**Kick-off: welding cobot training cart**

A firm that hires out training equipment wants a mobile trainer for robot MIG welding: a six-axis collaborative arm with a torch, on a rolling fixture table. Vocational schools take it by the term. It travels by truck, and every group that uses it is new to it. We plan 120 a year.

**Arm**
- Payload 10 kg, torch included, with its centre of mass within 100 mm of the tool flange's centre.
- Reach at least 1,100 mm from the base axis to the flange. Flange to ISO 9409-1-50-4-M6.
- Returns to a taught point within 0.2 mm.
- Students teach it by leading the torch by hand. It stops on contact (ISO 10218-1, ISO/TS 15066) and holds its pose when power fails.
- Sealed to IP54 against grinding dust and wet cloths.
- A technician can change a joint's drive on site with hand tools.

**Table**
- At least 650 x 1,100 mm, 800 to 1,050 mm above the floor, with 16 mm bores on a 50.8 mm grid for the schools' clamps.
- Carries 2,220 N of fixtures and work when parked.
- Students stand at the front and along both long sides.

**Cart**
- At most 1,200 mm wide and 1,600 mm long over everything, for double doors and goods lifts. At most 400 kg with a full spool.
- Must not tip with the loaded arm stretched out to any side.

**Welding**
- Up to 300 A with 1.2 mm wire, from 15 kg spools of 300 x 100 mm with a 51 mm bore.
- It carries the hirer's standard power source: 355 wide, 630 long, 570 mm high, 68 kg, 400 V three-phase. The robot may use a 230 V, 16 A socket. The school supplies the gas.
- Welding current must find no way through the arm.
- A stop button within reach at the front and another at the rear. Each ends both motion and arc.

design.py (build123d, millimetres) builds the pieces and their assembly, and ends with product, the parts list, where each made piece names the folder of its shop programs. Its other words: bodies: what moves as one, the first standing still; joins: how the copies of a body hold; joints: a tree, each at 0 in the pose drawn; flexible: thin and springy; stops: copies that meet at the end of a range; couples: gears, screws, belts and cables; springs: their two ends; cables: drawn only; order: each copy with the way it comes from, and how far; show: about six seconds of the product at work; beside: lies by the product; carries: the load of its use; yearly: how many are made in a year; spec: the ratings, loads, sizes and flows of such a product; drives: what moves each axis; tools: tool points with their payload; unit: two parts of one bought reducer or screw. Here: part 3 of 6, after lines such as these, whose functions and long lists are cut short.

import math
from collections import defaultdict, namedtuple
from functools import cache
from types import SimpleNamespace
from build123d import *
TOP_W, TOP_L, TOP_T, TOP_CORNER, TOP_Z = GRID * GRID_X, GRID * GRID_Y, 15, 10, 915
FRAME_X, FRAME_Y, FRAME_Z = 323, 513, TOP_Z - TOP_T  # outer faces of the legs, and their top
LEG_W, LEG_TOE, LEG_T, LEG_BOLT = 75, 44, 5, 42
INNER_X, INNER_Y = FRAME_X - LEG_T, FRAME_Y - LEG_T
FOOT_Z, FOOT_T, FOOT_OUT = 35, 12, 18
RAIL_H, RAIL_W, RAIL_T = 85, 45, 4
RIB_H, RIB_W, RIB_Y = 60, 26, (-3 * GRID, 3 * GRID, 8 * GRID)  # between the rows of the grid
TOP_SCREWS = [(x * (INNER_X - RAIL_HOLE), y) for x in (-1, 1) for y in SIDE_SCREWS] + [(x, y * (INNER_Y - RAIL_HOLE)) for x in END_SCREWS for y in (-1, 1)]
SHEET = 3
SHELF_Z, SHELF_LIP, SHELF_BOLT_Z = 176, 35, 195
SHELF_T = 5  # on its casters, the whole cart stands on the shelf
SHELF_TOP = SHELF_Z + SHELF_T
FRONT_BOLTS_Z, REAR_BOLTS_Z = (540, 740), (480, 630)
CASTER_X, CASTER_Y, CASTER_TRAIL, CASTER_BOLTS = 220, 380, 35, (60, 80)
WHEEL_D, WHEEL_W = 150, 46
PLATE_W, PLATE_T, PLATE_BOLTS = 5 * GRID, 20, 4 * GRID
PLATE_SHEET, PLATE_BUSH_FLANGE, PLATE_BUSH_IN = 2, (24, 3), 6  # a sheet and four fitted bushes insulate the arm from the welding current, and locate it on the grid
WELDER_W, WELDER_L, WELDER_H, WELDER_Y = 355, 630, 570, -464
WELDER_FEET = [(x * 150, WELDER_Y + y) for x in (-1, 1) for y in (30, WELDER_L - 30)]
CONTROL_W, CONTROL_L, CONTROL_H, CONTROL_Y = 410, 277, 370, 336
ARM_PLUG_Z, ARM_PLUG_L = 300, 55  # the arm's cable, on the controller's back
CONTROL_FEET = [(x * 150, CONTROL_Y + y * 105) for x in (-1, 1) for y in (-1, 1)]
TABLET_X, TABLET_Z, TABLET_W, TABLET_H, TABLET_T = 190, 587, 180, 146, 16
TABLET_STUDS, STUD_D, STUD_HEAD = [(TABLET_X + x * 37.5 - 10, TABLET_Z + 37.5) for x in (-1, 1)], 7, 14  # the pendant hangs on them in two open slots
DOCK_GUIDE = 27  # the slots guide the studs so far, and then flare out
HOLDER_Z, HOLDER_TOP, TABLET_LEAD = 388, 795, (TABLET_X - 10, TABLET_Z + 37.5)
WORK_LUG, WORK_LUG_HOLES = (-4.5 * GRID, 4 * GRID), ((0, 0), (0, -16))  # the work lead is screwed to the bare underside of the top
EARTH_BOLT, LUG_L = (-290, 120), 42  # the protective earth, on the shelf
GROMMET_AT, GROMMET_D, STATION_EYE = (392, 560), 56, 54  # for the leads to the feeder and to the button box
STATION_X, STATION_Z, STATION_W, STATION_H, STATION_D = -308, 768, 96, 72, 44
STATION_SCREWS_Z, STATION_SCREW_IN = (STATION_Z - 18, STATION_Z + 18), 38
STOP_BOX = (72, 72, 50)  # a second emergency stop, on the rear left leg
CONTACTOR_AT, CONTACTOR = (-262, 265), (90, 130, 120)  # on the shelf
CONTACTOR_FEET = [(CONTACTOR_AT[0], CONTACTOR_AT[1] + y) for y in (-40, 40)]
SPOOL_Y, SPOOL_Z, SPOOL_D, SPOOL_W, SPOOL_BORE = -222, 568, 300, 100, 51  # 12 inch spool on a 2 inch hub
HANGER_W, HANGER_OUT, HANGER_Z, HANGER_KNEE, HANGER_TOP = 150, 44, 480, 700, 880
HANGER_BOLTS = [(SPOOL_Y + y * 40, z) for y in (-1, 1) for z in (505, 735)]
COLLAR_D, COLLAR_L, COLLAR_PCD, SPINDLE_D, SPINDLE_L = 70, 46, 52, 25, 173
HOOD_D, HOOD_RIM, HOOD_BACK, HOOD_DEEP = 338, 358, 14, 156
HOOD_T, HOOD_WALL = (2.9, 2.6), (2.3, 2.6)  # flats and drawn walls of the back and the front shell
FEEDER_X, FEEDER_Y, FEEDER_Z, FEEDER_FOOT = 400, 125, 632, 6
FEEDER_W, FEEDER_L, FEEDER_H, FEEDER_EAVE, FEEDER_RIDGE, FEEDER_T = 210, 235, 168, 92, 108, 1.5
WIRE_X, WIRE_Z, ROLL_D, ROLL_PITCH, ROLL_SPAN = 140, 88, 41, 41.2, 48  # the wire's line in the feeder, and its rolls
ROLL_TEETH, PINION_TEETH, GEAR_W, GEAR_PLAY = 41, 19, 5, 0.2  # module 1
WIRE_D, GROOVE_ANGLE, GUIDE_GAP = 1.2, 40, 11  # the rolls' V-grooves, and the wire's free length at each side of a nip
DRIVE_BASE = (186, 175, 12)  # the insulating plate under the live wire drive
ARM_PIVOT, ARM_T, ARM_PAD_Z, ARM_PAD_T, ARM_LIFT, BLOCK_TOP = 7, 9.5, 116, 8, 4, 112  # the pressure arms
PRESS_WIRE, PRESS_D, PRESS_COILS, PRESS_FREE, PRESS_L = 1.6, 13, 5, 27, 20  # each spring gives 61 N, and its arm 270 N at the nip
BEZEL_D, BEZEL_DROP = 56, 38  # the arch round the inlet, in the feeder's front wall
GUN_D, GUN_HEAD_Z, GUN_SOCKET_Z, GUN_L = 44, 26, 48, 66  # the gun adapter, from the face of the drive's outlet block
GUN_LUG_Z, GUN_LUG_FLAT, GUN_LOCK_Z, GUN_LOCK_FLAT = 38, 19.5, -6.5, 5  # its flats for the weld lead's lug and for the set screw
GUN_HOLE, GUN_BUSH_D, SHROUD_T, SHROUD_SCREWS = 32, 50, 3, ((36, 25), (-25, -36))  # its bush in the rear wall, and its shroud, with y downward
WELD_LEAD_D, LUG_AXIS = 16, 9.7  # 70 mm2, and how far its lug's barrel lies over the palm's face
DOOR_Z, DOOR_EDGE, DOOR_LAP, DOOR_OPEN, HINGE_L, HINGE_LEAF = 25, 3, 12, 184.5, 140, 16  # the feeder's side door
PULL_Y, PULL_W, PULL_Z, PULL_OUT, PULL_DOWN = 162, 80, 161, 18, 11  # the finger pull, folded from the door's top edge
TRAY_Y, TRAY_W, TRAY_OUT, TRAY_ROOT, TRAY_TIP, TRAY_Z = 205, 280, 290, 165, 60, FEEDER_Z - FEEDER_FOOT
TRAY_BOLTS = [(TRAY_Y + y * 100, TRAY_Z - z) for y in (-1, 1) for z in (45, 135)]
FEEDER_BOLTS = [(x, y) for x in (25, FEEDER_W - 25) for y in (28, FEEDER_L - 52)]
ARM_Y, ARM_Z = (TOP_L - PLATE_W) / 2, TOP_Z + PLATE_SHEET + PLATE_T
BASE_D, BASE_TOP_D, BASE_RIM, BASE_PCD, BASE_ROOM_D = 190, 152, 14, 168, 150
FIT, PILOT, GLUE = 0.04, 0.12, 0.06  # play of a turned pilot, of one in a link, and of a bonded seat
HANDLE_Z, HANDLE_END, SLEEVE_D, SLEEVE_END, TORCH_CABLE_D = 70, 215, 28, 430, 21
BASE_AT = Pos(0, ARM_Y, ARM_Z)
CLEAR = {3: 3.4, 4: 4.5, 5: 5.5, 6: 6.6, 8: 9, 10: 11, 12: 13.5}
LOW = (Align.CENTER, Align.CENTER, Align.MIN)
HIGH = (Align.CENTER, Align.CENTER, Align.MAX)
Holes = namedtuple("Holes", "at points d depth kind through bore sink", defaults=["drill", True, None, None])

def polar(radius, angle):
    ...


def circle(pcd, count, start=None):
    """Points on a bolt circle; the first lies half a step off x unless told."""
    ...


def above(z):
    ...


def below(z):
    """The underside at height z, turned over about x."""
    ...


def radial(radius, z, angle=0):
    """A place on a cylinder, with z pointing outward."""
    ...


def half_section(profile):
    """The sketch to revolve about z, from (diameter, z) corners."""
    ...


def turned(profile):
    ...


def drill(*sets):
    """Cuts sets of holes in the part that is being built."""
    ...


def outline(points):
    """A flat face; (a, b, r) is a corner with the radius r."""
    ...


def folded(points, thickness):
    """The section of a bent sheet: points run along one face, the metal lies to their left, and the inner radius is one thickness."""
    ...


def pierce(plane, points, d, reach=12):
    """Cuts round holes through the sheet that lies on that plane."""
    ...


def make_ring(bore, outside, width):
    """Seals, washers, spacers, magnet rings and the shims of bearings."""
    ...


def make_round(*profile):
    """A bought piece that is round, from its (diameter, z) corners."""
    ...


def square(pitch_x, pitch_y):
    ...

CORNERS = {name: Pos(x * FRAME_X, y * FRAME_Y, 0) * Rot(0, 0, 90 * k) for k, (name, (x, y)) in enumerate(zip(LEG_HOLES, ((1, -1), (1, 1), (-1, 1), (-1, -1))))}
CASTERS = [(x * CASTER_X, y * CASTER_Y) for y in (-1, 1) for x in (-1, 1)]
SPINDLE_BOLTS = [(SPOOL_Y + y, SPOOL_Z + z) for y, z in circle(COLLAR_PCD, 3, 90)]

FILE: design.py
@cache
def make_tablet_holder():
    left, front, side = TABLET_X - TABLET_W / 2 - 4, -FRAME_Y - SHEET, FRAME_X + SHEET
    with BuildPart() as part:
        extrude(Plane.XY.offset(HOLDER_Z) * folded([(left, front), (side, front), (side, LEG_W - FRAME_Y)], SHEET), amount=HOLDER_TOP - HOLDER_Z)
        with BuildSketch(Plane.XZ.offset(FRAME_Y - LEG_W)):
            with Locations((FRAME_X - LEG_W, TABLET_Z + TABLET_H / 2)):
                RectangleRounded(300, 300, 8, align=(Align.MAX, Align.MIN))
            with Locations((TABLET_X + TABLET_W / 2, TABLET_Z - TABLET_H / 2 - 10)):
                RectangleRounded(300, 300, 8, align=(Align.MIN, Align.MAX))
        extrude(amount=2 * LEG_W, mode=Mode.SUBTRACT)
        corners = part.edges().filter_by(Axis.Y).filter_by(lambda edge: abs(edge.length - SHEET) < 0.01)
        fillet(corners.group_by(Axis.X)[0] + corners.group_by(Axis.Z)[0], 6)
        pierce(Plane.XZ.offset(FRAME_Y), [(FRAME_X - LEG_BOLT, FRONT_BOLTS_Z[1])], CLEAR[8])
        for (x, z), width in [*[(stud, STUD_D + 0.4) for stud in TABLET_STUDS], (TABLET_LEAD, 16)]:  # open slots with a lead-in
            top, floor = TABLET_Z + TABLET_H / 2, z - (width if width > STUD_HEAD else STUD_D) / 2
            corners = [(width / 2, floor, width / 2 - 0.3), (width / 2, z + DOCK_GUIDE + 1), (width / 2 + 4, top)]
            slot = outline([(x + p[0], *p[1:]) for p in corners] + [(x - p[0], *p[1:]) for p in corners[::-1]])
            extrude(Plane.XZ.offset(FRAME_Y) * slot, amount=2 * SHEET, both=True, mode=Mode.SUBTRACT)
        pierce(Plane.YZ.offset(FRAME_X), [(LEG_BOLT - FRAME_Y, z) for z in FRONT_BOLTS_Z], CLEAR[8])
    return part.part


@cache
def make_station_plate():
    """Behind the leg: the button box is screwed through it, and its lead passes a grommet in the eye."""
    with BuildPart() as part:
        extrude(outline([(-24, -34, 4), (45, -34, 8), (76, 0, 10), (45, 34, 8), (-24, 34, 4)]), amount=SHEET)
        pierce(Plane.XY, [(0, z - STATION_Z) for z in STATION_SCREWS_Z], CLEAR[5])
        pierce(Plane.XY, [(STATION_EYE, 0)], 9)
    return part.part


# ================================================================ spool
SPOOL_AT = Plane((INNER_X + SHEET, SPOOL_Y, SPOOL_Z), (0, 1, 0), (1, 0, 0)).location
HUB_Z, HUB_FLANGE, HUB_END, DRIVE_PIN_R = COLLAR_L + 8, 6, SPINDLE_L - 3, 44.5
HUB_THREAD, HUB_THREAD_L, HUB_RELIEF = 50, 13, 3.15  # for the spool's hand nut
HOOD_BOLTS, HOOD_PART = circle(COLLAR_PCD + 2, 3, 30), COLLAR_L + HOOD_BACK
EXIT_D, EXIT_R, EXIT_TURN, EXIT_Z, EYELET_D = 40, 164, 52, 125, 12  # the wire's way out of the front shell
EXIT_AT = radial(EXIT_R, EXIT_Z, EXIT_TURN) * Rot(0, -3.3, 0)  # square to the shell's wall
EYELET_AT = Pos(*polar(EXIT_R, EXIT_TURN), EXIT_Z) * Rot(0, 0, EXIT_TURN - 45) * Rot(0, 80, 0)  # aimed at the winding's tangent


@cache
def make_spool_hanger():
    half = HANGER_W / 2
    with BuildPart() as part:
        extrude(Plane.XY.offset(HANGER_Z) * folded([(HANGER_OUT, half), (0, half), (0, -half), (HANGER_OUT, -half)], SHEET), amount=HANGER_TOP - HANGER_Z)
        extrude(Plane.XZ * outline([(HANGER_OUT, HANGER_KNEE), (HANGER_OUT, HANGER_TOP), (18, HANGER_TOP)]), amount=HANGER_W, both=True, mode=Mode.SUBTRACT)
        pierce(Plane.YZ, [(y - SPOOL_Y, z) for y, z in HANGER_BOLTS + SPINDLE_BOLTS], CLEAR[8])
    return part.part


def spindle_profile():
    return [(0, 0), (COLLAR_D, 0, 1), (COLLAR_D, COLLAR_L, 1), (36, COLLAR_L), (36, HUB_Z, 0.5), (SPINDLE_D - 0.2, HUB_Z), (SPINDLE_D - 0.2, SPINDLE_L, 1), (0, SPINDLE_L)]


def spindle_holes():
    return [Holes(below(0), [(x, -y) for x, y in circle(COLLAR_PCD, 3, 90)], 8, 16, "tap", False), Holes(above(COLLAR_L), HOOD_BOLTS, 5, 10, "tap", False), Holes(above(SPINDLE_L), [(0, 0)], 8, 16, "tap", False)]


@cache
def make_spool_spindle():
    with BuildPart() as part:
        revolve(half_section(spindle_profile()), Axis.Z)
        drill(*spindle_holes())
    return part.part


def spool_hub_profile(relieved=True):
    start = HUB_END - HUB_THREAD_L
    relief = [(HUB_THREAD - 2.2, start - HUB_RELIEF), (HUB_THREAD - 2.2, start), (HUB_THREAD, start)] if relieved else [(HUB_THREAD, start - HUB_RELIEF)]
    return [(SPINDLE_D, HUB_Z, 0.5), (110, HUB_Z, 0.5), (110, HUB_Z + HUB_FLANGE, 0.5), (SPOOL_BORE - 0.4, HUB_Z + HUB_FLANGE), (SPOOL_BORE - 0.4, start - HUB_RELIEF), *relief,
            (HUB_THREAD, HUB_END, 1), (SPINDLE_D, HUB_END, 0.5)]


@cache
def make_spool_nut():
    with BuildPart() as part:
        with BuildSketch():
            Circle(40)
            with PolarLocations(46, 8):
                Circle(10, mode=Mode.SUBTRACT)
            Circle(HUB_THREAD / 2, mode=Mode.SUBTRACT)
        extrude(amount=10)
    return part.part

@cache
def make_exit_grommet():
    """Its membrane grips the eyelet, and lets it follow the wire."""
    half = [(0, 1.5), (EXIT_D - 6, 1.5), (EXIT_D - 6, 4.5), (EXIT_D + 6, 4.5), (EXIT_D + 6, 2), (EXIT_D, 2)]
    with BuildPart() as part:
        revolve(half_section(half + [(d, -z) for d, z in half[::-1]]), Axis.Z)
        add(Solid.make_cylinder(EYELET_D / 2 - 0.3, 60).moved(EXIT_AT.inverse() * EYELET_AT * above(-30)), mode=Mode.SUBTRACT)
    return part.part


def make_wire_eyelet():
    """A bell mouth toward the spool, and a socket for the conduit."""
    return make_round((10, -11.5), (EYELET_D + 2, -11.5, 0.5), (EYELET_D + 2, -9.5), (EYELET_D, -9.5), (EYELET_D, 32, 1), (8, 32), (8, 20), (3, 20), (3, -2), (5, -7))


def spool_hub_holes():
    return [Holes(above(HUB_Z + HUB_FLANGE), [(DRIVE_PIN_R, 0)], CLEAR[5], HUB_FLANGE + 1)]


@cache
def make_spool_hub():
    with BuildPart() as part:
        revolve(half_section(spool_hub_profile()), Axis.Z)
        drill(*spool_hub_holes())
    return part.part


@cache
def make_wire_spool():
    with BuildPart() as part:
        revolve(half_section([(SPOOL_BORE, 0), (SPOOL_D, 0), (SPOOL_D, 5), (264, 5), (264, SPOOL_W - 5), (SPOOL_D, SPOOL_W - 5), (SPOOL_D, SPOOL_W), (SPOOL_BORE, SPOOL_W)]), Axis.Z)
        drill(Holes(below(0), [(DRIVE_PIN_R, 0)], 10.5, 14))
    return part.part


@cache
def hood_form(front, outside):
    """The outside of a shell, or its inside, which is its tool; z = 0 is the face of its rim."""
    deep, top_d = (HOOD_DEEP, HOOD_D - 16) if front else (HOOD_BACK, HOOD_D - 6)
    less, skin_t = (0, HOOD_T[front]) if outside else (HOOD_WALL[front], 0)
    rim_r, wall_r, top_r, top = HOOD_RIM / 2, HOOD_D / 2 - less, top_d / 2 - less, deep - HOOD_T[front] + skin_t
    crown = [(top_r, top - 16 + less / 2, 9 - less), (top_r - 18 + less / 2, top, 9 - less)] if front else [(top_r, top, 6 - less)]
    with BuildPart() as part:
        revolve(Plane.XZ * outline([(0, -4), (rim_r, -4), (rim_r, skin_t), (wall_r, skin_t, 2 + less), *crown, (0, top)]), Axis.Z)
        for angle in (122, 194) * front:  # finger scoops
            add(Solid.make_sphere(130 + less).moved(Pos(*polar(168, angle), deep + 94) * Rot(0, 0, angle)), mode=Mode.SUBTRACT)
        if front:
            fillet([edge for face in part.faces().filter_by(GeomType.SPHERE) for edge in face.outer_wire().edges()], 6 - less)
    return part.part


def hood_holes(front):
    if front:
        return [Holes(above(-HOOD_PART) * EXIT_AT * above(2), [(0, 0)], EXIT_D, 8)]
    return [Holes(above(HOOD_BACK), [(x, -y) for x, y in HOOD_BOLTS], CLEAR[5], 4), Holes(above(HOOD_BACK), [(0, 0)], 37, 4)]


@cache
def make_spool_hood(front):
    with BuildPart() as part:
        add(hood_form(front, True))
        add(hood_form(front, False), mode=Mode.SUBTRACT)
        drill(*hood_holes(front))
    return part.part


@cache
def make_hood_clip():
    """A bought clip, as it sits: sprung open over the two rims."""
    back, front = HOOD_T
    with BuildPart() as part:
        extrude(Plane.XZ * outline([(-5, -back - 0.8), (1, -back - 0.8), (1, front + 0.8), (-5, front + 0.8), (-5, front), (0.2, front), (0.2, -back), (-5, -back)]), amount=10, both=True)
    return part.part


# ================================================================ feeder
FEEDER_AT = Pos(FEEDER_X, FEEDER_Y, FEEDER_Z)
ROLLS = [(FEEDER_L / 2 + y * ROLL_SPAN / 2, WIRE_Z + z * ROLL_PITCH / 2) for z in (-1, 1) for y in (-1, 1)]
PINION = (FEEDER_L / 2, ROLLS[0][1] - math.sqrt(((ROLL_TEETH + PINION_TEETH) / 2 + GEAR_PLAY) ** 2 - (ROLL_SPAN / 2) ** 2))
KNOBS_Y, CASE_SCREWS = (36, FEEDER_L - 36), [(y, 14) for y in (30, FEEDER_L - 30)]
DRIVE_FEET, DRIVE_Z = [(WIRE_X + x, FEEDER_L / 2 + y) for x in (-44, 8) for y in (-58, 58)], FEEDER_T + DRIVE_BASE[2]
GEAR_X, DRIVE_FACE = WIRE_X - 11.5, WIRE_X - 22  # the gears' back faces, and the face of the drive's plate
PIVOTS = [(FEEDER_L / 2 + side * ARM_PIVOT, WIRE_Z + ROLL_PITCH / 2) for side in (-1, 1)]
SPRING_Z = ARM_PAD_Z + ARM_PAD_T
HINGE_AT = Pos(FEEDER_W + 3.2, FEEDER_L / 2, DOOR_Z - 3)
VALVE_AT, GLAND_AT, SHROUD_NUTS = (80, 40), (40, 40), [(WIRE_X + x, WIRE_Z - y) for x, y in SHROUD_SCREWS]  # on the rear wall
OUTLET_Y = KNOBS_Y[1] + 13.5  # the face of the drive's outlet block
GUN_LOCK_AT = Pos(WIRE_X + 16, OUTLET_Y + GUN_LOCK_Z, WIRE_Z) * Rot(0, 90, 0)  # where the gun adapter's set screw enters the block


def case_outline(inset):
    rise = math.atan2(FEEDER_H - FEEDER_EAVE, FEEDER_RIDGE)
    return [(FEEDER_W - inset, 3), (FEEDER_W - inset, FEEDER_H - inset), (FEEDER_RIDGE + inset * math.tan(rise / 2), FEEDER_H - inset),
            (inset, FEEDER_EAVE - inset * math.tan(math.pi / 4 - rise / 2)), (inset, 3)]


@cache
def make_feeder_tray():
    half = TRAY_W / 2
    with BuildPart() as part:
        extrude(Plane.YZ.offset(9) * folded([(half, -TRAY_ROOT), (half, 0), (-half, 0), (-half, -TRAY_ROOT)], SHEET), amount=TRAY_OUT - 9)
        extrude(Plane.XZ * folded([(TRAY_OUT, 0), (0, 0), (0, -TRAY_ROOT)], SHEET), amount=half - 9, both=True)
        for side in (-1, 1):  # the gussets reach back to bear on the panel
            with Locations((0, side * (half - SHEET / 2), -12)):
                Box(10, SHEET, TRAY_ROOT - 12, align=(Align.MIN, Align.CENTER, Align.MAX))
        extrude(Plane.XZ * outline([(70, -TRAY_ROOT), (TRAY_OUT, -TRAY_ROOT), (TRAY_OUT, -TRAY_TIP)]), amount=TRAY_W, both=True, mode=Mode.SUBTRACT)
        pierce(Plane.YZ, [(y - TRAY_Y, z - TRAY_Z) for y, z in TRAY_BOLTS], CLEAR[8])
        pierce(Plane.XY, [(FEEDER_X - INNER_X + x, FEEDER_Y - TRAY_Y + y) for x, y in FEEDER_BOLTS], CLEAR[6])
    return part.part


def arch(d):
    """The opening round the inlet, about the wire's line."""
    with BuildSketch() as sketch:
        with Locations((0, -BEZEL_DROP / 2)):
            SlotCenterToCenter(BEZEL_DROP, d, rotation=90)
    return sketch.sketch.face()


@cache
def make_feeder_case():
    t = FEEDER_T
    with BuildPart() as part:
        extrude(Plane.YZ.offset(t + 5) * folded([(0, FEEDER_H), (0, 0), (FEEDER_L, 0), (FEEDER_L, FEEDER_H)], t), amount=FEEDER_W - 2 * t - 10)
        with Locations((t + 0.3, 0, 6), (t + 0.3, FEEDER_L - t, 6)):
            Box(FEEDER_W - 2 * t - 0.6, t, FEEDER_H - 6, align=Align.MIN)
        walls = case_outline(t + 0.3)
        extrude(Plane.XZ * outline([(-9, -9), (FEEDER_W + 9, -9), walls[0], (*walls[1], 2), (*walls[2], 2), (*walls[3], 2), walls[4]]), amount=FEEDER_L, dir=(0, 1, 0), mode=Mode.INTERSECT)
        extrude(Plane.XZ.offset(-5) * folded([(t, 24), (t, 0), (FEEDER_W - t, 0), (FEEDER_W - t, 24)], t), amount=FEEDER_L - 10, dir=(0, 1, 0))
        pierce(Plane.XY, FEEDER_BOLTS, CLEAR[6])
        extrude(Plane.XZ * Pos(WIRE_X, WIRE_Z) * arch(BEZEL_D), amount=2 * t, both=True, mode=Mode.SUBTRACT)
        pierce(Plane.XZ.offset(-FEEDER_L), [(WIRE_X, WIRE_Z)], GUN_HOLE)
        pierce(Plane.XZ.offset(-FEEDER_L), SHROUD_NUTS, 5.4)
        pierce(Plane.XZ.offset(-FEEDER_L), [VALVE_AT, GLAND_AT], 12.4)
        for x in (0, FEEDER_W):
            pierce(Plane.YZ.offset(x), CASE_SCREWS, 5.4)
    return part.part


def door_outline(inset):
    y, low, high = DOOR_EDGE + inset, DOOR_Z + inset, FEEDER_H - DOOR_EDGE - inset
    return outline([(y, low, 4), (FEEDER_L - y, low, 4), (FEEDER_L - y, high, 4), (y, high, 4)])


@cache
def make_feeder_door():
    """It drops open, to thread the wire and change the rolls; the fingers hook under its pull."""
    root = PULL_Z - 3 * FEEDER_T
    with BuildPart() as part:
        extrude(door_outline(0), amount=FEEDER_T)
        with Locations((PULL_Y, root)):  # with a relief at each end of the bend
            Box(PULL_W + 4, DOOR_LAP, FEEDER_T, align=(Align.CENTER, Align.MIN, Align.MIN), mode=Mode.SUBTRACT)
        extrude(Plane.YZ.offset(PULL_Y) * folded([(root, 0), (PULL_Z, 0), (PULL_Z, PULL_OUT), (PULL_Z - PULL_DOWN, PULL_OUT)], FEEDER_T), amount=PULL_W / 2, both=True)
    return part.part


@cache
def make_hinge_leaf(moving):
    """About its pin, along y. The fixed leaf lies on the hood, the moving one on the door."""
    back = FEEDER_W - HINGE_AT.position.X + (FEEDER_T if moving else 0)
    knuckles = [HINGE_L / 5 * k for k in ((-1, 1) if moving else (-2, 0, 2))]
    with BuildPart() as part:
        with Locations((back, 0, 2.2 if moving else -2.2)):
            Box(1, HINGE_L, HINGE_LEAF, align=(Align.MIN, Align.CENTER, Align.MIN if moving else Align.MAX))
        for y in knuckles:
            with Locations(Pos(0, y, 0) * Rot(90, 0, 0)):
                Cylinder(2, HINGE_L / 5 - 0.2)
            with Locations((back, y, 0)):
                Box(-back - 0.7, HINGE_L / 5 - 0.2, 3, align=(Align.MIN, Align.CENTER, Align.MIN if moving else Align.MAX))
        with Locations(Rot(90, 0, 0)):
            Cylinder(1.05 if moving else 1, HINGE_L - 0.2, mode=Mode.SUBTRACT if moving else Mode.ADD)
    return part.part


@cache
def make_door_catch():
    """It hangs under the hood's top, and reaches through the opening to the door."""
    with BuildPart() as part:
        extrude(Plane.XZ * outline([(-22, 0), (-22, -24), (0, -24), (0, -15), (-5, -15), (-5, 0)]), amount=20, both=True)
    return part.part


def drive_base_face():
    width, length, _ = DRIVE_BASE
    return Pos(FEEDER_W / 2, (FEEDER_BOLTS[0][1] + FEEDER_BOLTS[1][1]) / 2) * RectangleRounded(width, length, 6, mode=Mode.PRIVATE).face()


def drive_base_holes():
    """The heads of the live drive's screws lie deep in it, clear of the case."""
    under = below(0)
    return [Holes(under, [(x, -y) for x, y in FEEDER_BOLTS], CLEAR[6], DRIVE_BASE[2] + 1), Holes(under, [(x, -y) for x, y in DRIVE_FEET], CLEAR[5], DRIVE_BASE[2] + 1, bore=(10.5, 6))]


@cache
def make_drive_base():
    face = drive_base_face()
    with BuildPart() as part:
        extrude(face, amount=DRIVE_BASE[2])
        drill(*drive_base_holes())
    return part.part


@cache
def make_inlet_bezel():
    """From the face of the drive's inlet block out through the front wall."""
    wall = KNOBS_Y[0] - 13.5 + 0.3
    with BuildPart() as part:
        extrude(arch(BEZEL_D - 0.4), amount=wall)
        extrude(above(wall) * arch(BEZEL_D + 6), amount=2)
        chamfer(part.edges().group_by(Axis.Z)[0] + part.edges().group_by(Axis.Z)[-1], 1)
        extrude(above(3) * arch(BEZEL_D - 5), amount=wall, mode=Mode.SUBTRACT)
        pierce(Plane.XY, [(0, 0)], 12.4)
    return part.part


GUN_LUG_AT = radial(GUN_LUG_FLAT, GUN_LUG_Z, 180) * Rot(0, 0, 180)  # its barrel points down


@cache
def make_gun_adapter():
    """A set screw holds its spigot in the drive and clocks it. The weld lead's lug is screwed to the flat on its head, and the torch cable plugs in behind."""
    with BuildPart() as part:
        revolve(half_section([(3, -11), (12 - FIT, -11, 0.5), (12 - FIT, 0), (26, 0), (26, GUN_HEAD_Z), (GUN_D, GUN_HEAD_Z), (GUN_D, GUN_L, 2), (22, GUN_L), (22, GUN_SOCKET_Z), (3, GUN_SOCKET_Z)]), Axis.Z)
        with Locations(radial(GUN_LOCK_FLAT, GUN_LOCK_Z)):
            Box(6, 12, 2, align=LOW, mode=Mode.SUBTRACT)
        with Locations(GUN_LUG_AT):
            Box(2 * GUN_L, GUN_D, 5, align=LOW, mode=Mode.SUBTRACT)
        drill(Holes(GUN_LUG_AT, [(0, 0)], 8, 14, through=False))
    return part.part


def adapter_bush_profile():
    """From the rear wall's outer face."""
    head = OUTLET_Y + GUN_HEAD_Z - FEEDER_L
    return [(26.3, -6), (GUN_HOLE - 0.3, -6, 0.5), (GUN_HOLE - 0.3, 0), (GUN_BUSH_D, 0), (GUN_BUSH_D, head, 0.5), (26.3, head, 0.5)]


@cache
def make_adapter_bush():
    """It steadies the live gun adapter in the rear wall."""
    with BuildPart() as part:
        revolve(half_section(adapter_bush_profile()), Axis.Z)
    return part.part


@cache
def make_adapter_shroud():
    """It goes on last, over the gun adapter and the lug with its screw; the weld lead leaves by a slot in its floor."""
    side, lead = GUN_BUSH_D / 2 + 0.5, (-GUN_LUG_FLAT - LUG_AXIS, OUTLET_Y + GUN_LUG_Z - FEEDER_L)
    left, floor, deep = lead[0] - 12, LUG_L + 2, OUTLET_Y + GUN_L + 1 - FEEDER_L
    section = lambda out: outline([(side + out, -side - out, 20 + out), (side + out, floor + out, 8 + out), (left - out, floor + out, 2 + out), (left - out, -side - out, 8 + out)])
    with BuildPart() as part:
        extrude(section(SHROUD_T), amount=deep + SHROUD_T)
        fillet(part.edges().group_by(Axis.Z)[-1], 2)
        with BuildSketch():
            for x, y in SHROUD_SCREWS:
                SlotCenterPoint((0.75 * x, 0.75 * y), (x, y), 12)
        extrude(amount=SHROUD_T)
        extrude(section(0), amount=deep, mode=Mode.SUBTRACT)
        with BuildSketch(Plane.XZ.offset(-floor)):
            with Locations((lead[0], 0)):
                SlotCenterToCenter(2 * lead[1], WELD_LEAD_D + 1, rotation=90)
        extrude(amount=SHROUD_T + 1, both=True, mode=Mode.SUBTRACT)
        pierce(Plane.XY, SHROUD_SCREWS, CLEAR[4])
        pierce(Plane.XY.offset(deep), [(0, 0)], TORCH_CABLE_D + 2)
    return part.part


@cache
def make_feeder_hood():
    with BuildPart() as part:
        extrude(Plane.XZ * folded(case_outline(0), FEEDER_T), amount=FEEDER_L, dir=(0, 1, 0))
        pierce(Plane.XY.offset(FEEDER_H), [(WIRE_X, y) for y in KNOBS_Y], 34)  # the hood lifts off over the knobs
        extrude(Plane.YZ.offset(FEEDER_W) * door_outline(DOOR_LAP), amount=2 * FEEDER_T, both=True, mode=Mode.SUBTRACT)
        for x in (0, FEEDER_W):
            pierce(Plane.YZ.offset(x), CASE_SCREWS, CLEAR[4])
    return part.part


def roll_pin(x, y, z):
    """A headed pin for a feed roll, standing out from x."""
    neck = GEAR_X - 0.5 - x
    return turned([(0, 0), (16, 0), (16, neck), (10, neck), (10, neck + 19), (15, neck + 19), (15, neck + 22), (0, neck + 22)]).moved(Pos(x, y, z) * Rot(0, 90, 0))


@cache
def make_wire_drive():
    """Plate, feet, gearmotor, pins, guide blocks and guide tubes of the bought four-roll drive."""
    face, middle, nip = DRIVE_FACE, FEEDER_L / 2, ROLL_SPAN / 2
    with BuildPart() as part:
        with Locations((face, middle, DRIVE_Z)):
            Box(10, 190, 120, align=(Align.MAX, Align.CENTER, Align.MIN))
        with Locations(*[(WIRE_X - 18, y, DRIVE_Z) for _, y in DRIVE_FEET[:2]]):
            Box(68, 22, 14, align=LOW)
        with BuildSketch(Plane.YZ.offset(face - 10)):
            with Locations(PINION):
                Circle(32)
        extrude(amount=-84)
        add([roll_pin(face, y, z) for y, z in ROLLS[:2]])
        add([turned([(0, 0), (8, 0), (8, ARM_T - 2.8), (11, ARM_T - 2.8), (11, ARM_T), (0, ARM_T)]).moved(Pos(face, y, z) * Rot(0, 90, 0)) for y, z in PIVOTS])
        with Locations(*[(face, y, WIRE_Z - 16) for y in KNOBS_Y]):
            Box(38, 27, BLOCK_TOP - WIRE_Z + 16, align=(Align.MIN, Align.CENTER, Align.MIN))
        with Locations(Pos(face, middle, WIRE_Z) * Rot(0, 90, 0)):
            Cylinder(4, WIRE_X + 4 - face, align=LOW)
        for start, end in ((KNOBS_Y[0], middle - nip - GUIDE_GAP), (middle - nip + GUIDE_GAP, middle + nip - GUIDE_GAP), (middle + nip + GUIDE_GAP, KNOBS_Y[1])):
            with Locations(Pos(WIRE_X, start, WIRE_Z) * Rot(-90, 0, 0)):
                Cylinder(2.5, end - start, align=LOW)
        pierce(Plane.XZ.offset(-middle), [(WIRE_X, WIRE_Z)], 2, FEEDER_L)
        pierce(Plane.YZ.offset(face), [PINION], 10.1, 20)
        drill(Holes(below(DRIVE_Z), [(x, -y) for x, y in DRIVE_FEET], 5, 11, "tap", False), Holes(above(BLOCK_TOP), [(WIRE_X, y) for y in KNOBS_Y], 6, 13.5, "tap", False),
              Holes(Pos(WIRE_X, KNOBS_Y[0] - 13.5, WIRE_Z) * Rot(90, 0, 0), [(0, 0)], 12, 12), Holes(Pos(WIRE_X, OUTLET_Y, WIRE_Z) * Rot(-90, 0, 0), [(0, 0)], 12, 12),
              Holes(GUN_LOCK_AT, [(0, 0)], 5, 12, "tap"))
    return part.part


@cache
def make_pressure_arm(k):
    """It swings behind the gears, carries an upper roll, and ends in the pad on which its spring stands. k: 0 at the inlet, 1 at the outlet."""
    (y, z), out, back = PIVOTS[k], 2 * k - 1, DRIVE_FACE + 0.2
    reach = abs(KNOBS_Y[k] - y)
    corners = [(-6.5, z - 8, 5), (reach - 24, z - 8, 4), (reach - 16, ARM_PAD_Z), (reach + 10, ARM_PAD_Z), (reach + 10, SPRING_Z), (12, SPRING_Z, 8), (-6.5, z + 7, 5)]
    with BuildPart() as part:
        extrude(Plane.YZ.offset(back) * outline([(y + out * p[0], *p[1:]) for p in corners]), amount=ARM_T, dir=(1, 0, 0))
        with Locations((back, KNOBS_Y[k], ARM_PAD_Z)):
            Box(WIRE_X + 10 - back, 20, ARM_PAD_T, align=(Align.MIN, Align.CENTER, Align.MIN))
        add(roll_pin(back, *ROLLS[2 + k]))
        drill(Holes(Pos(back + ARM_T, y, z) * Rot(0, 90, 0), [(0, 0)], 8.06, ARM_T + 1, bore=(11.4, 3.2)), Holes(above(SPRING_Z), [(WIRE_X, KNOBS_Y[k])], 8, ARM_PAD_T + 1))
    return part.part


def make_pressure_knob():
    """From the face that bears on the spring; its spigot guides the spring and stops the arm."""
    spigot, tip = ARM_LIFT - PRESS_L, BLOCK_TOP - 10 - SPRING_Z - PRESS_L
    return make_round((0, tip), (6, tip, 0.5), (6, spigot), (9, spigot), (9, 0), (16, 0), (16, 3), (12, 5), (12, 27), (32, 27, 2), (32, 35, 3), (16, 37), (14, 47, 3), (0, 47))


def make_pressure_spring():
    return make_ring(PRESS_D - 2 * PRESS_WIRE, PRESS_D, PRESS_L)


def gear_outline(teeth):
    """Involute teeth of module 1 and 20 degrees; one of them lies on x."""
    base, involute = teeth / 2 * math.cos(math.radians(20)), lambda angle: math.tan(angle) - angle
    half = lambda r: 90 / teeth + math.degrees(involute(math.radians(20)) - involute(math.acos(min(1, base / r))))
    flank = [teeth / 2 + step for step in (-1.25, -0.5, 0.25, 1)]
    return outline([polar(r, 360 * k / teeth + side * half(r)) for k in range(teeth) for side in (-1, 1) for r in flank[::-side]])


@cache
def make_feed_roll():
    """The wire lies on the flanks of its V-groove, and keeps the two rims apart."""
    flank, line = math.radians(GROOVE_ANGLE / 2), WIRE_X - GEAR_X
    half = WIRE_D / 2 / math.cos(flank) - (ROLL_PITCH - ROLL_D) / 2 * math.tan(flank)
    root = half - math.tan(flank)
    with BuildPart() as part:
        extrude(gear_outline(ROLL_TEETH), amount=GEAR_W)
        revolve(half_section([(0, GEAR_W), (ROLL_D - 5, GEAR_W), (ROLL_D - 5, GEAR_W + 1), (ROLL_D, GEAR_W + 1), (ROLL_D, line - half), (ROLL_D - 2, line - root), (ROLL_D - 2, line + root),
                              (ROLL_D, line + half), (ROLL_D, 18.3), (0, 18.3)]), Axis.Z)
        pierce(Plane.XY, [(0, 0)], 10.1, 20)
    return part.part


@cache
def make_feed_pinion():
    with BuildPart() as part:
        extrude(gear_outline(PINION_TEETH), amount=GEAR_W)
        Cylinder(5, 30, align=HIGH)
    return part.part


@cache
def make_gas_valve():
    with BuildPart() as part:
        Box(26, 26, 34, align=HIGH)
        revolve(half_section([(4, 0), (12, 0), (12, 12), (8, 12), (8, 26), (4, 26)]), Axis.Z)
        with Locations(Pos(0, 13, -17) * Rot(-90, 0, 0)):
            Cylinder(12, 26, align=LOW)
        pierce(Plane.XY, [(0, 0)], 4, 40)
    return part.part


# ================================================================ other bought units
@cache
def make_cable_lug(cable_d, palm_t, hole_d, holes=((0, 0),)):
    """A crimped terminal; its barrel points along y."""
    barrel = cable_d / 2 + 1.5
    with BuildPart() as part:
        with BuildSketch():
            with Locations((0, 8 + holes[-1][1] / 2)):
                SlotOverall(34 - holes[-1][1], 18, rotation=90)
            with Locations(*holes):
                Circle(hole_d / 2, mode=Mode.SUBTRACT)
        extrude(amount=palm_t)
        add(turned([(0, 16), (2 * barrel, 16), (2 * barrel, LUG_L), (cable_d, LUG_L), (cable_d, LUG_L - 16), (0, LUG_L - 16)]).moved(Pos(0, 0, barrel + 0.2) * Rot(-90, 0, 0)))
    return part.part


@cache
def make_levelling_foot():
    with BuildPart() as part:
        revolve(half_section([(0, 0), (48, 0, 1), (48, 6), (22, 13), (12, 13), (12, 76, 1), (0, 76)]), Axis.Z)
        with BuildSketch(Plane.XY.offset(13)):
            RegularPolygon(17 / 2, 6, major_radius=False)
        extrude(amount=7)
    return part.part


@cache
def make_arm_plug():
    with BuildPart() as part:
        with BuildSketch():
            RectangleRounded(94, 44, 6)
        extrude(amount=ARM_PLUG_L - 14)
        Cylinder(13, ARM_PLUG_L, align=LOW)
    return part.part


@cache
def make_caster_plate():
    with BuildPart() as part:
        with BuildSketch():
            RectangleRounded(CASTER_BOLTS[0] + 22, CASTER_BOLTS[1] + 22, 8)
        extrude(amount=-5)
        revolve(half_section([(0, -5), (64, -5), (64, -11), (16, -11), (16, -17.2), (26, -17.2), (26, -20), (0, -20)]), Axis.Z)
        pierce(Plane.XY, square(*CASTER_BOLTS), CLEAR[8])
    return part.part


@cache
def make_caster_fork():
    axle, half = WHEEL_D / 2 - SHELF_Z, WHEEL_W / 2 + 2
    with BuildPart() as part:
        extrude(Plane.YZ * outline([(28, -17), (-26, -17), (-CASTER_TRAIL - 18, axle - 14, 14), (-CASTER_TRAIL + 14, axle - 14, 10)]), amount=half + 4, both=True)
        with Locations((0, 0, -17)):
            Box(2 * half, 200, 200, align=HIGH, mode=Mode.SUBTRACT)
            Cylinder(41, 5.9, align=LOW)
        pierce(Plane.XY.offset(-14), [(0, 0)], 16.1)
        with Locations(Pos(0, -CASTER_TRAIL, axle) * Rot(0, 90, 0)):
            Cylinder(6, 2 * half + 16)
            with Locations((0, 0, half + 7), (0, 0, -half - 7)):
                Cylinder(10, 6)
    return part.part


@cache
def make_caster_wheel():
    half = WHEEL_W / 2
    side = [(12.1, half + 1.8), (36, half + 1.8), (40, 7), (108, 7), (116, half), (WHEEL_D, half, 7)]
    with BuildPart() as part:
        revolve(half_section(side + [(p[0], -p[1], *p[2:]) for p in side[::-1]]), Axis.Z)
        pierce(Plane.XY, circle(76, 5), 24)
    return part.part


def welder_corners():
    return [(x * (WELDER_W / 2 - 24), z) for x in (-1, 1) for z in (26, WELDER_H - 26)]


@cache
def welder_face():
    with BuildSketch() as sketch:
        with Locations((0, WELDER_H / 2)):
            Rectangle(WELDER_W - 34, WELDER_H - 44)
        with Locations(*welder_corners()):
            RectangleRounded(50, 54, 21, mode=Mode.SUBTRACT)
        with Locations((-108, WELDER_H - 38), (108, WELDER_H - 38)):
            RectangleRounded(28, 52, 11, mode=Mode.SUBTRACT)
    return sketch.sketch.faces().sort_by(SortBy.AREA)[-1]


@cache
def make_welder_case():
    """Front at y = 0, floor at z = 0."""
    with BuildPart() as part:
        with BuildSketch(Plane.XZ.offset(-14)):
            with Locations((0, WELDER_H / 2)):
                RectangleRounded(WELDER_W - 12, WELDER_H - 16, 26)
        extrude(amount=28 - WELDER_L)
        for y in (0, 60 - WELDER_L):  # corner bumpers
            with BuildSketch(Plane.XZ.offset(y)):
                with Locations(*welder_corners()):
                    RectangleRounded(48, 52, 20)
            extrude(amount=-60)
        with BuildSketch(Plane.XZ):  # brackets of the handle
            with Locations((-108, WELDER_H - 38), (108, WELDER_H - 38)):
                RectangleRounded(26, 50, 10)
        extrude(amount=-20)
        extrude(Plane.XZ.offset(-14) * welder_face(), amount=30, dir=(0, 1, 0), mode=Mode.SUBTRACT)
        for side in (-1, 1):  # louvres
            with BuildSketch(Plane.YZ.offset(side * (WELDER_W / 2 - 6))):
                with Locations((WELDER_L - 170, 330)), GridLocations(0, 26, 1, 8):
                    SlotOverall(150, 10)
            extrude(amount=3, both=True, mode=Mode.SUBTRACT)
        drill(Holes(below(0), [(x, WELDER_Y - y) for x, y in WELDER_FEET], 8, 16, "tap", False))
    return part.part


WELDER_PANELS = {"controls": (6, 424, 166, 136), "plate": (-18, 247, 166, 100), "outputs": (-22, 120, 158, 136), "switch": (90, 104, 48, 108)}  # x, z, width, height


@cache
def make_welder_front():
    with BuildPart() as part:
        extrude(Plane.XZ.offset(-14) * welder_face(), amount=30, dir=(0, 1, 0))
        with BuildSketch(Plane.XZ.offset(-14)):
            with Locations((0, WELDER_H / 2 - 14)):
                RectangleRounded(WELDER_W - 100, WELDER_H - 122, 10)
        extrude(amount=12)
        for name, deep in (("controls", 14), ("plate", 2), ("outputs", 36), ("switch", 4)):
            x, z, w, h = WELDER_PANELS[name]
            with Locations((x, 2, z)):
                Box(w, 2 * deep, h, mode=Mode.SUBTRACT)
    return part.part


@cache
def make_welder_controls():
    _, _, w, h = WELDER_PANELS["controls"]
    with BuildPart() as part:
        Box(w - 8, h - 8, 3, align=LOW)
        with Locations((-38, 40, 3), (38, 40, 3)):  # meters
            Box(64, 34, 2, align=LOW)
        with Locations((0, -52, 3)):
            Box(w - 24, 14, 4, align=LOW)
        with Locations((-52, -4, 3), (0, -4, 3), (52, -4, 3)):  # knobs
            Cylinder(11, 11, align=LOW)
        with Locations((0, -30, 3)), GridLocations(28, 1, 5, 1):
            Cylinder(4, 2, align=LOW)
    return part.part


@cache
def make_welder_plate():
    _, _, w, h = WELDER_PANELS["plate"]
    with BuildPart() as part:
        Box(w - 4, h - 4, 3, align=LOW)
    return part.part


@cache
def make_welder_switch():
    _, _, w, h = WELDER_PANELS["switch"]
    with BuildPart() as part:
        Box(w - 6, h - 6, 2, align=LOW)
        for y, r in ((-28, 15), (14, 9), (38, 6)):
            with Locations((0, y, 2)):
                Cylinder(r, 8, align=LOW)
    return part.part


@cache
def make_stud_cover():
    with BuildPart() as part:
        for y, w, deep in ((-60, 62, 34), (0, 50, 26), (50, 34, 12)):
            with BuildSketch(Plane.XZ.offset(-y)):
                with Locations((0, deep / 2)):
                    Rectangle(w, deep)
        loft(ruled=True)
    return part.part


@cache
def make_controller():
    with BuildPart() as part:
        with Locations((0, 0, 14)):
            Box(CONTROL_W, CONTROL_L, CONTROL_H, align=LOW)
        fillet(part.edges().filter_by(Axis.Y), 8)
        with Locations(*[(x, y - CONTROL_Y) for x, y in CONTROL_FEET]):
            Cylinder(14, 14, align=LOW)
        with BuildSketch(Plane.XZ.offset(-CONTROL_L / 2)):
            with Locations((0, 200)), GridLocations(0, 14, 1, 6):
                SlotOverall(300, 6)
        extrude(amount=2, mode=Mode.SUBTRACT)
        drill(Holes(below(0), [(x, CONTROL_Y - y) for x, y in CONTROL_FEET], 8, 16, "tap", False))
    return part.part


@cache
def make_tablet_cradle():
    with BuildPart() as part:
        with BuildSketch():
            RectangleRounded(TABLET_W, TABLET_H, 8)
        extrude(amount=TABLET_T)
        with Locations((0, 0, TABLET_T)):
            Box(TABLET_W - 16, TABLET_H - 22, 14, mode=Mode.SUBTRACT)
        with Locations((-TABLET_W / 2, 0, 8)):  # enabling switch
            Box(8, 50, 10)
        drill(Holes(below(0), [(x - TABLET_X, TABLET_Z - z) for x, z in TABLET_STUDS], 4, 6, "tap", False))
    return part.part


@cache
def make_tablet():
    with BuildPart() as part:
        Box(TABLET_W - 19, TABLET_H - 25, 7, align=LOW)
    return part.part


@cache
def make_button_box():
    with BuildPart() as part:
        Box(STATION_W, STATION_H, STATION_D, align=LOW)
        fillet(part.edges().filter_by(Axis.Z), 14)
        fillet(part.edges().group_by(Axis.Z)[-1], 6)
        with Locations((-20, 0, STATION_D), (20, 0, STATION_D)):
            Cylinder(15, 4, align=LOW)
            Cylinder(10, 8, align=LOW)
        drill(Holes(below(0), [(STATION_SCREW_IN - FRAME_X - STATION_X, STATION_Z - z) for z in STATION_SCREWS_Z], 5, 10, "tap", False))
    return part.part


@cache
def make_stop_box():
    with BuildPart() as part:
        Box(*STOP_BOX, align=LOW)
        fillet(part.edges().filter_by(Axis.Z), 6)
        drill(Holes(below(0), [(0, z - STATION_Z) for z in STATION_SCREWS_Z], 5, 10, "tap", False))
    return part.part


@cache
def make_contactor_box():
    with BuildPart() as part:
        Box(*CONTACTOR, align=LOW)
        fillet(part.edges().filter_by(Axis.Z), 6)
        drill(Holes(below(0), [(0, y - CONTACTOR_AT[1]) for _, y in CONTACTOR_FEET], 8, 14, "tap", False))
    return part.part


# ================================================================ where each copy stands, and in which order it goes in
# Every screw that has no lock nut is set in medium threadlocker, which also seals those that reach into the arm.
# The base's foot and both faces of each circular spline are laid in flange sealant. Cut edges are deburred before coating.
places, bodies = defaultdict(list), defaultdict(list, cart=[])
joins, order = [], []
X, Y, Z = Vector(1, 0, 0), Vector(0, 1, 0), Vector(0, 0, 1)
ALONG_X, ALONG_Y = Rot(0, 90, 0), Rot(-90, 0, 0)  # turn z to +x and to +y
TO_FRONT = Rot(90, 0, 0)  # turns z to -y


def fit(name, at=Pos(), body="cart"):
    """Stands a copy of a piece at a place, on a body, and gives the copy's name."""
    places[name].append(at)
    bodies[body].append(copy := f"{name}-{len(places[name])}")
    return copy


def fit_all(name, at, points, body="cart"):
    return [fit(name, at * Pos(*p), body) for p in points]


def screws(kind, d, length, at, points=((0, 0),), body="cart"):
    return fit_all(f"{kind} screw M{d}x{length}", at, points, body)


def z_of(at):
    return Plane(at).z_dir


def numbers(v):
    return [round(c, 5) for c in v]


def put(steps, copies, way=None, travel=40, **more):
    """Adds a step of the assembly, and gives its copies back."""
    step = {"put": [copies] if isinstance(copies, str) else list(copies), **more}
    if way is not None:
        step.update({"from": numbers(way), "travel": travel})
    steps.append(step)
    return copies


def join(kind, first, *others):
    joins.extend([first, other, kind] for other in others)


def group(name, steps):
    order.append({"group": name, "steps": steps})
    return "@" + name


def bolt(steps, at, points, length, grip, kind="Button", d=8, way_out=()):
    """Screws through sheet from the plane at, with lock nuts behind it; way_out: the further moves that take the nuts out of the frame."""
    put(steps, screws(kind, d, length, at, points), z_of(at), length + 5)
    nuts = fit_all(f"Lock nut M{d}", at * Pos(0, 0, -grip) * Rot(180, 0, 0), [(x, -y) for x, y in points])
    put(steps, nuts, path=[numbers(z_of(at) * (grip - length - 2)), *way_out])


def side_plane(x):
    return Plane.YZ.offset(x).location


def front_plane(y):
    return Plane.XZ.offset(-y).location


# ---------------------------------------------------------------- the welded frame
legs = [fit(f"{corner.capitalize()} leg", at) for corner, at in CORNERS.items()]
foot_plates = [fit("Foot plate", at * above(FOOT_Z)) for at in CORNERS.values()]
side_rails = [fit("Side rail", Rot(0, 0, turn) * Pos(0, -INNER_X, FRAME_Z)) for turn in (90, 270)]
end_rails = [fit("End rail", Rot(0, 0, turn) * Pos(0, -INNER_Y, FRAME_Z)) for turn in (0, 180)]
ribs = [fit("Cross rib", Pos(0, y + RIB_W / 2, FRAME_Z) * Rot(0, 0, 180)) for y in RIB_Y]
for k, leg in enumerate(legs):
    join("weld", leg, foot_plates[k], side_rails[k // 2], end_rails[k in (1, 2)])  # MIG fillets
for rail in side_rails:
    join("weld", rail, *ribs)
put(order, side_rails[0])
put(order, ribs, -X, 60)
put(order, side_rails[1], -X, 60)
put(order, end_rails, Z, 100)
for leg, at in zip(legs, CORNERS.values()):
    put(order, leg, Vector(math.copysign(1, at.position.X), math.copysign(1, at.position.Y), 0).normalized(), 130)
put(order, foot_plates, -Z, 20)

# ---------------------------------------------------------------- top, shelf, casters and feet
put(order, fit("Table top", above(FRAME_Z)), Z, 40)
put(order, fit_all("Contact washer M6", below(FRAME_Z - RAIL_T), TOP_SCREWS), -Z, 20)  # their teeth bond the top to the frame
put(order, screws("Cap", 6, 14, below(FRAME_Z - RAIL_T - 1.6), TOP_SCREWS), -Z, 20)
WORK_LUG_AT = Pos(*WORK_LUG, FRAME_Z) * Rot(0, 180, 0)
put(order, fit("Work lead lug", WORK_LUG_AT), -Z, 90)
put(order, fit_all("Washer M6", WORK_LUG_AT * above(3), WORK_LUG_HOLES), -Z, 90)
put(order, screws("Cap", 6, 12, WORK_LUG_AT * above(3 + 1.6), WORK_LUG_HOLES), -Z, 90)
shelf_steps, casters = [], []
put(shelf_steps, fit("Shelf", above(SHELF_Z)))
for k, (x, y) in enumerate(CASTERS, 1):
    at = Pos(x, y, SHELF_Z)
    casters.append((at, fit("Caster plate", at), fit("Caster fork", at, f"caster {k}"), fit("Caster wheel", at * Pos(0, -CASTER_TRAIL, WHEEL_D / 2 - SHELF_Z) * ALONG_X, f"wheel {k}")))
    put(shelf_steps, casters[-1][1:], -Z, 30)
for side in (-1, 1):
    caster_bolts = [(x + u, y + v) for x, y in CASTERS for u, v in square(*CASTER_BOLTS) if u * side > 0]
    bolt(shelf_steps, above(SHELF_TOP), caster_bolts, 20, SHELF_T + 5, way_out=[[30 * side, 0, 0], [0, 0, -200]])
put(shelf_steps, fit("Earth lock washer", Pos(*EARTH_BOLT, SHELF_TOP)), Z, 40)
put(shelf_steps, fit("Earth lug", Pos(*EARTH_BOLT, SHELF_TOP + 0.8)), Z, 40)

bolt(shelf_steps, above(SHELF_TOP + 1.8), [EARTH_BOLT], 20, SHELF_T + 1.8)
put(order, group("shelf", shelf_steps), -Z, 230)
for corner, at in CORNERS.items():
    way_out = [[-0.4 * at.position.X, -0.2 * at.position.Y, 60], [0, -1000, 0]]
    for face, point in ((at * front_plane(0), (-LEG_BOLT, SHELF_BOLT_Z)), (at * side_plane(0), (LEG_BOLT, SHELF_BOLT_Z))):
        if corner == "rear left":  # toothed washers on masked spots bond the frame to the earthed shelf
            put(order, fit("Earth lock washer", face * Pos(*point)), z_of(face), 10)
            put(order, fit("Earth lock washer", face * Pos(*point, -LEG_T - SHELF_T - 0.8)), path=[numbers(z_of(face) * -15), *way_out])
            bolt(order, face * above(0.8), [point], 25, LEG_T + SHELF_T + 1.6, way_out=way_out)
        else:
            bolt(order, face, [point], 20, LEG_T + SHELF_T, way_out=way_out)
feet = [at * Pos(FOOT_OUT, -FOOT_OUT, 0) for at in CORNERS.values()]
put(order, [fit("Levelling foot", at) for at in feet], -Z, 50)
put(order, [fit("Thin nut M12", at * above(FOOT_Z + FOOT_T)) for at in feet], Z, 40)

# ---------------------------------------------------------------- arm plate, panels, spool and feeder
plate_bolts, under_top, from_below = square(PLATE_BOLTS, PLATE_BOLTS), Pos(0, ARM_Y, FRAME_Z), [[0, 0, -120], [-600, 0, 0]]
put(order, fit("Arm plate sheet", Pos(0, ARM_Y, TOP_Z)), Z, 30)
plate = put(order, fit("Arm plate", BASE_AT * above(-PLATE_T)), Z, 30)
put(order, fit_all("Arm plate bush", under_top, plate_bolts), path=from_below)
put(order, screws("Countersunk", 12, 60, BASE_AT, plate_bolts), Z, 65)
put(order, fit_all("Washer M12", under_top * below(-PLATE_BUSH_FLANGE[1]), plate_bolts), path=from_below)
put(order, fit_all("Lock nut M12", under_top * below(-PLATE_BUSH_FLANGE[1] - 2.5), plate_bolts), path=from_below)
join("press", plate, *put(order, fit_all("Dowel 6x24", BASE_AT * above(3 - PLATE_T), circle(BASE_PCD, 2, 90)), Z, 30))

side_panel = put(order, fit("Side panel", Pos(INNER_X, 0, 0)), path=[[-100, 0, 0], [0, 0, -60], [0, -1100, 0]])
join("snap", side_panel, put(order, fit("Grommet", Pos(INNER_X - SHEET, *GROMMET_AT) * ALONG_X), X, 15))
put(order, fit("Spool hanger", Pos(INNER_X, SPOOL_Y, 0)), X, 60)
bolt(order, side_plane(INNER_X + SHEET), HANGER_BOLTS, 16, 2 * SHEET)
spindle = put(order, fit("Spool spindle", SPOOL_AT), X, 40)
put(order, screws("Cap", 8, 20, SPOOL_AT * below(-2 * SHEET), [(x, -y) for x, y in circle(COLLAR_PCD, 3, 90)]), -X, 25)
feeder_tray = put(order, fit("Feeder tray", Pos(INNER_X, TRAY_Y, TRAY_Z)), X, 40)
bolt(order, side_plane(INNER_X + SHEET), TRAY_BOLTS, 16, 2 * SHEET)
bolt(order, side_plane(FRAME_X), [(FRAME_Y - LEG_BOLT, z) for z in REAR_BOLTS_Z], 20, LEG_T + SHEET, "Black button", way_out=[[-100, -100, 0], [-600, 0, 0]])

hood_back = put(order, fit("Spool hood back", SPOOL_AT * below(HOOD_PART)), X, 140)
put(order, screws("Button", 5, 10, SPOOL_AT * above(COLLAR_L + HOOD_T[0]), HOOD_BOLTS), X, 15)
hub_steps = []
spool_hub = put(hub_steps, fit("Spool hub", SPOOL_AT, "spool"))
put(hub_steps, screws("Button", 5, 14, SPOOL_AT * below(HUB_Z), [(DRIVE_PIN_R, 0)], "spool"), -X, 20)  # with its nut, the spool's drive pin
put(hub_steps, fit("Lock nut M5", SPOOL_AT * Pos(DRIVE_PIN_R, 0, HUB_Z + HUB_FLANGE), "spool"), X, 120)
put(order, group("spool hub", hub_steps), X, 130)
put(order, fit("Wire spool", SPOOL_AT * above(HUB_Z + HUB_FLANGE), "spool"), X, 120)
put(order, fit("Spool retainer", SPOOL_AT * above(HUB_Z + HUB_FLANGE + SPOOL_W), "spool"), X, 20)
drag = put(order, fit("Drag washer", SPOOL_AT * above(HUB_END - 1)), X, 10)
put(order, fit("Spindle washer", SPOOL_AT * above(SPINDLE_L)), X, 10)
put(order, screws("Cap", 8, 16, SPOOL_AT * above(SPINDLE_L + 3)), X, 20)
shell_steps = []
hood_front = put(shell_steps, fit("Spool hood front", SPOOL_AT * above(HOOD_PART)))
exit_grommet = put(shell_steps, fit("Exit grommet", SPOOL_AT * EXIT_AT), z_of(SPOOL_AT * EXIT_AT), 15)
join("snap", hood_front, exit_grommet)
join("press", exit_grommet, put(shell_steps, fit("Wire eyelet", SPOOL_AT * EYELET_AT), -z_of(SPOOL_AT * EYELET_AT), 50))
put(order, group("front shell", shell_steps), X, 160)
for angle in (60, 180, 300):
    clip_at = SPOOL_AT * Rot(0, 0, angle) * Pos(HOOD_RIM / 2, 0, HOOD_PART)
    join("clamp", put(order, fit("Hood clip", clip_at), Plane(clip_at).x_dir, 10), hood_front, hood_back)

case = []
feeder_case = put(case, fit("Feeder case", FEEDER_AT))
for x, turn in ((2 * FEEDER_T, 90), (FEEDER_W - 2 * FEEDER_T, -90)):
    join("press", feeder_case, *put(case, [fit("Clinch nut M4", FEEDER_AT * Pos(x, y, z) * Rot(0, turn, 0)) for y, z in CASE_SCREWS], X * math.copysign(1, turn), 8))
rear_wall = lambda p, out=0: FEEDER_AT * Pos(p[0], FEEDER_L + out, p[1]) * ALONG_Y
join("press", feeder_case, *put(case, [fit("Clinch nut M4", rear_wall(p, -FEEDER_T) * below(0)) for p in SHROUD_NUTS], -Y, 8))
put(case, fit("Gas valve", rear_wall(VALVE_AT, -FEEDER_T) * Rot(0, 0, 180)), -Y, 30)
put(case, fit("Thin nut M12", rear_wall(VALVE_AT)), Y, 30)
put(case, fit("Cable gland", rear_wall(GLAND_AT)), Y, 15)
put(case, fit("Gland nut", rear_wall(GLAND_AT, -FEEDER_T - 4)), -Y, 10)
wire_drive = fit("Wire drive", FEEDER_AT)
gears = {"feed motor": (PINION, PINION_TEETH, 0)}  # centre, teeth, and the angle of one tooth
MESHES = (("feed roll 1", "feed motor"), ("feed roll 2", "feed motor"), ("feed roll 3", "feed roll 1"), ("feed roll 4", "feed roll 2"))
for (name, by), centre in zip(MESHES, ROLLS):
    (y, z), teeth, tooth = gears[by]
    toward = math.degrees(math.atan2(centre[0] - y, z - centre[1]))
    gears[name] = (centre, ROLL_TEETH, toward + 180 + ((toward - tooth) * teeth - 180) / ROLL_TEETH)
gear_places = {name: FEEDER_AT * Pos(GEAR_X, *centre) * ALONG_X * Rot(0, 0, tooth) for name, (centre, _, tooth) in gears.items()}
rolls = {name: fit(piece, at, name) for piece, (name, at) in zip(("Feed pinion", "Drive roll", "Drive roll", "Pressure roll", "Pressure roll"), gear_places.items())}
ENDS = ("inlet", "outlet")
CARRIERS = {"feed roll 3": "inlet arm", "feed roll 4": "outlet arm"}
arms = [fit(f"{end.capitalize()} pressure arm", FEEDER_AT, f"{end} arm") for end in ENDS]
drive_steps = []
put(drive_steps, [wire_drive, *rolls.values(), *arms])
put(drive_steps, fit("Drive base", FEEDER_AT * above(FEEDER_T)), -Z, 15)
put(drive_steps, screws("Button", 5, 16, FEEDER_AT * below(FEEDER_T + 6), [(x, -y) for x, y in DRIVE_FEET]), -Z, 25)
spring_seats = [FEEDER_AT * Pos(WIRE_X, y, SPRING_Z) for y in KNOBS_Y]
pressure_springs = put(drive_steps, [fit("Pressure spring", at, f"{end} arm") for end, at in zip(ENDS, spring_seats)], Z, 30)
knobs = put(drive_steps, [fit("Pressure knob", at * above(PRESS_L), f"{end} knob") for end, at in zip(ENDS, spring_seats)], Z, 50)
put(case, group("wire drive", drive_steps), Z, 170)
INLET_AT = FEEDER_AT * Pos(WIRE_X, KNOBS_Y[0] - 13.5, WIRE_Z) * TO_FRONT
put(case, fit("Inlet bezel", INLET_AT), -Y, 30)
put(case, fit("Inlet guide", INLET_AT * above(3)), -Y, 40)
GUN_AT = FEEDER_AT * Pos(WIRE_X, OUTLET_Y, WIRE_Z) * ALONG_Y
put(case, fit("Adapter bush", rear_wall((WIRE_X, WIRE_Z))), Y, 15)
put(case, fit("Gun adapter", GUN_AT), Y, 80)
put(case, fit("Set screw M5x10", GUN_AT * radial(GUN_LOCK_FLAT + 10, GUN_LOCK_Z)), X, 15)
feeder_feet = [(FEEDER_X + x, FEEDER_Y + y) for x, y in FEEDER_BOLTS]
put(order, fit_all("Feeder foot", above(TRAY_Z), feeder_feet), Z, 10)
put(order, group("feeder", case), Z, 30)
bolt(order, above(FEEDER_Z + DRIVE_Z), feeder_feet, 35, DRIVE_Z + FEEDER_FOOT + SHEET, "Cap", 6)
WELD_LUG_AT = GUN_AT * GUN_LUG_AT
put(order, fit("Weld lead lug", WELD_LUG_AT), Y, 50)
put(order, fit("Washer M8", WELD_LUG_AT * above(3)), Y, 50)
put(order, screws("Cap", 8, 16, WELD_LUG_AT * above(3 + 1.6)), -X, 25)
put(order, fit("Adapter shroud", rear_wall((WIRE_X, WIRE_Z))), Y, 55)
put(order, screws("Button", 4, 8, rear_wall((WIRE_X, WIRE_Z), SHROUD_T), SHROUD_SCREWS), Y, 12)
hood_steps = []
feeder_hood = put(hood_steps, fit("Feeder hood", FEEDER_AT))
door = put(hood_steps, fit("Feeder door", FEEDER_AT * Plane.YZ.offset(FEEDER_W).location, "door"), X, 10)
leaves = put(hood_steps, [fit("Fixed hinge leaf", FEEDER_AT * HINGE_AT), fit("Moving hinge leaf", FEEDER_AT * HINGE_AT, "door")], X, 10)
join("weld", feeder_hood, leaves[0])  # spot welds
join("weld", door, leaves[1])
door_catch = put(hood_steps, fit("Door catch", FEEDER_AT * Pos(FEEDER_W, FEEDER_L / 2, FEEDER_H - FEEDER_T)), path=[[-20, 0, 0], [0, 0, -200]])
join("glue", feeder_hood, door_catch)
put(order, group("feeder hood", hood_steps), Z, 195)
for x, turn in ((0, -90), (FEEDER_W, 90)):
    put(order, [fit("Button screw M4x8", FEEDER_AT * Pos(x, y, z) * Rot(0, turn, 0)) for y, z in CASE_SCREWS], X * math.copysign(1, turn), 12)

# ---------------------------------------------------------------- controller, power source, tablet and button box
put(order, fit("Rear panel", Pos(0, INNER_Y, 0) * Rot(0, 0, 90)), path=[[0, -4, -2], [0, -76, 0], [-800, 0, 0]])
bolt(order, Rot(0, 0, 180) * front_plane(-FRAME_Y), [(side * (FRAME_X - LEG_BOLT), z) for side in (-1, 1) for z in REAR_BOLTS_Z], 20, LEG_T + SHEET, "Black button", way_out=[[0, -100, 0], [-700, 0, 0]])
CONTROL_REAR = CONTROL_Y + CONTROL_L / 2
put(order, [fit("Controller", Pos(0, CONTROL_Y, SHELF_TOP)), fit("Arm cable plug", Pos(0, CONTROL_REAR, ARM_PLUG_Z) * ALONG_Y)], path=[[0, 0, 40], [0, -110, 0], [-600, 0, 0]])
WELDER_AT = Pos(0, WELDER_Y, SHELF_TOP)
on_front = lambda name, deep, shift=0: WELDER_AT * Pos(WELDER_PANELS[name][0] + shift, 2 + deep, WELDER_PANELS[name][1]) * TO_FRONT
welder = [fit("Power source case", WELDER_AT), fit("Power source front", WELDER_AT), fit("Power source controls", on_front("controls", 14)), fit("Power source plate", on_front("plate", 2)),
          fit("Power source switch", on_front("switch", 4)), *[fit("Power source stud cover", on_front("outputs", 36, shift)) for shift in (-38, 38)],
          fit("Power source handle", WELDER_AT * Pos(-95, 2, WELDER_H - 26) * ALONG_X)]
put(order, welder, path=[[0, 0, 38], [0, -720, 0]])
put(order, fit("Contactor box", Pos(*CONTACTOR_AT, SHELF_TOP)), path=[[0, 0, 45], [-150, 0, 0]])
put(order, screws("Cap", 8, 16, below(SHELF_Z), [(x, -y) for x, y in WELDER_FEET + CONTROL_FEET + CONTACTOR_FEET]), -Z, 20)

FLOOR_PLUGS = {"Mains plug": (-40, 18), "Welding mains plug": (-130, 30), "Gas coupling": (40, 11)}  # x, and radius; they lie behind the cart
FLOOR_Y = 720
floor_plugs = put(order, [fit(name, Pos(x, FLOOR_Y, r) * ALONG_Y) for name, (x, r) in FLOOR_PLUGS.items()], Z, 70)

tablet_holder = put(order, fit("Tablet holder"), (X - Y).normalized(), 130)
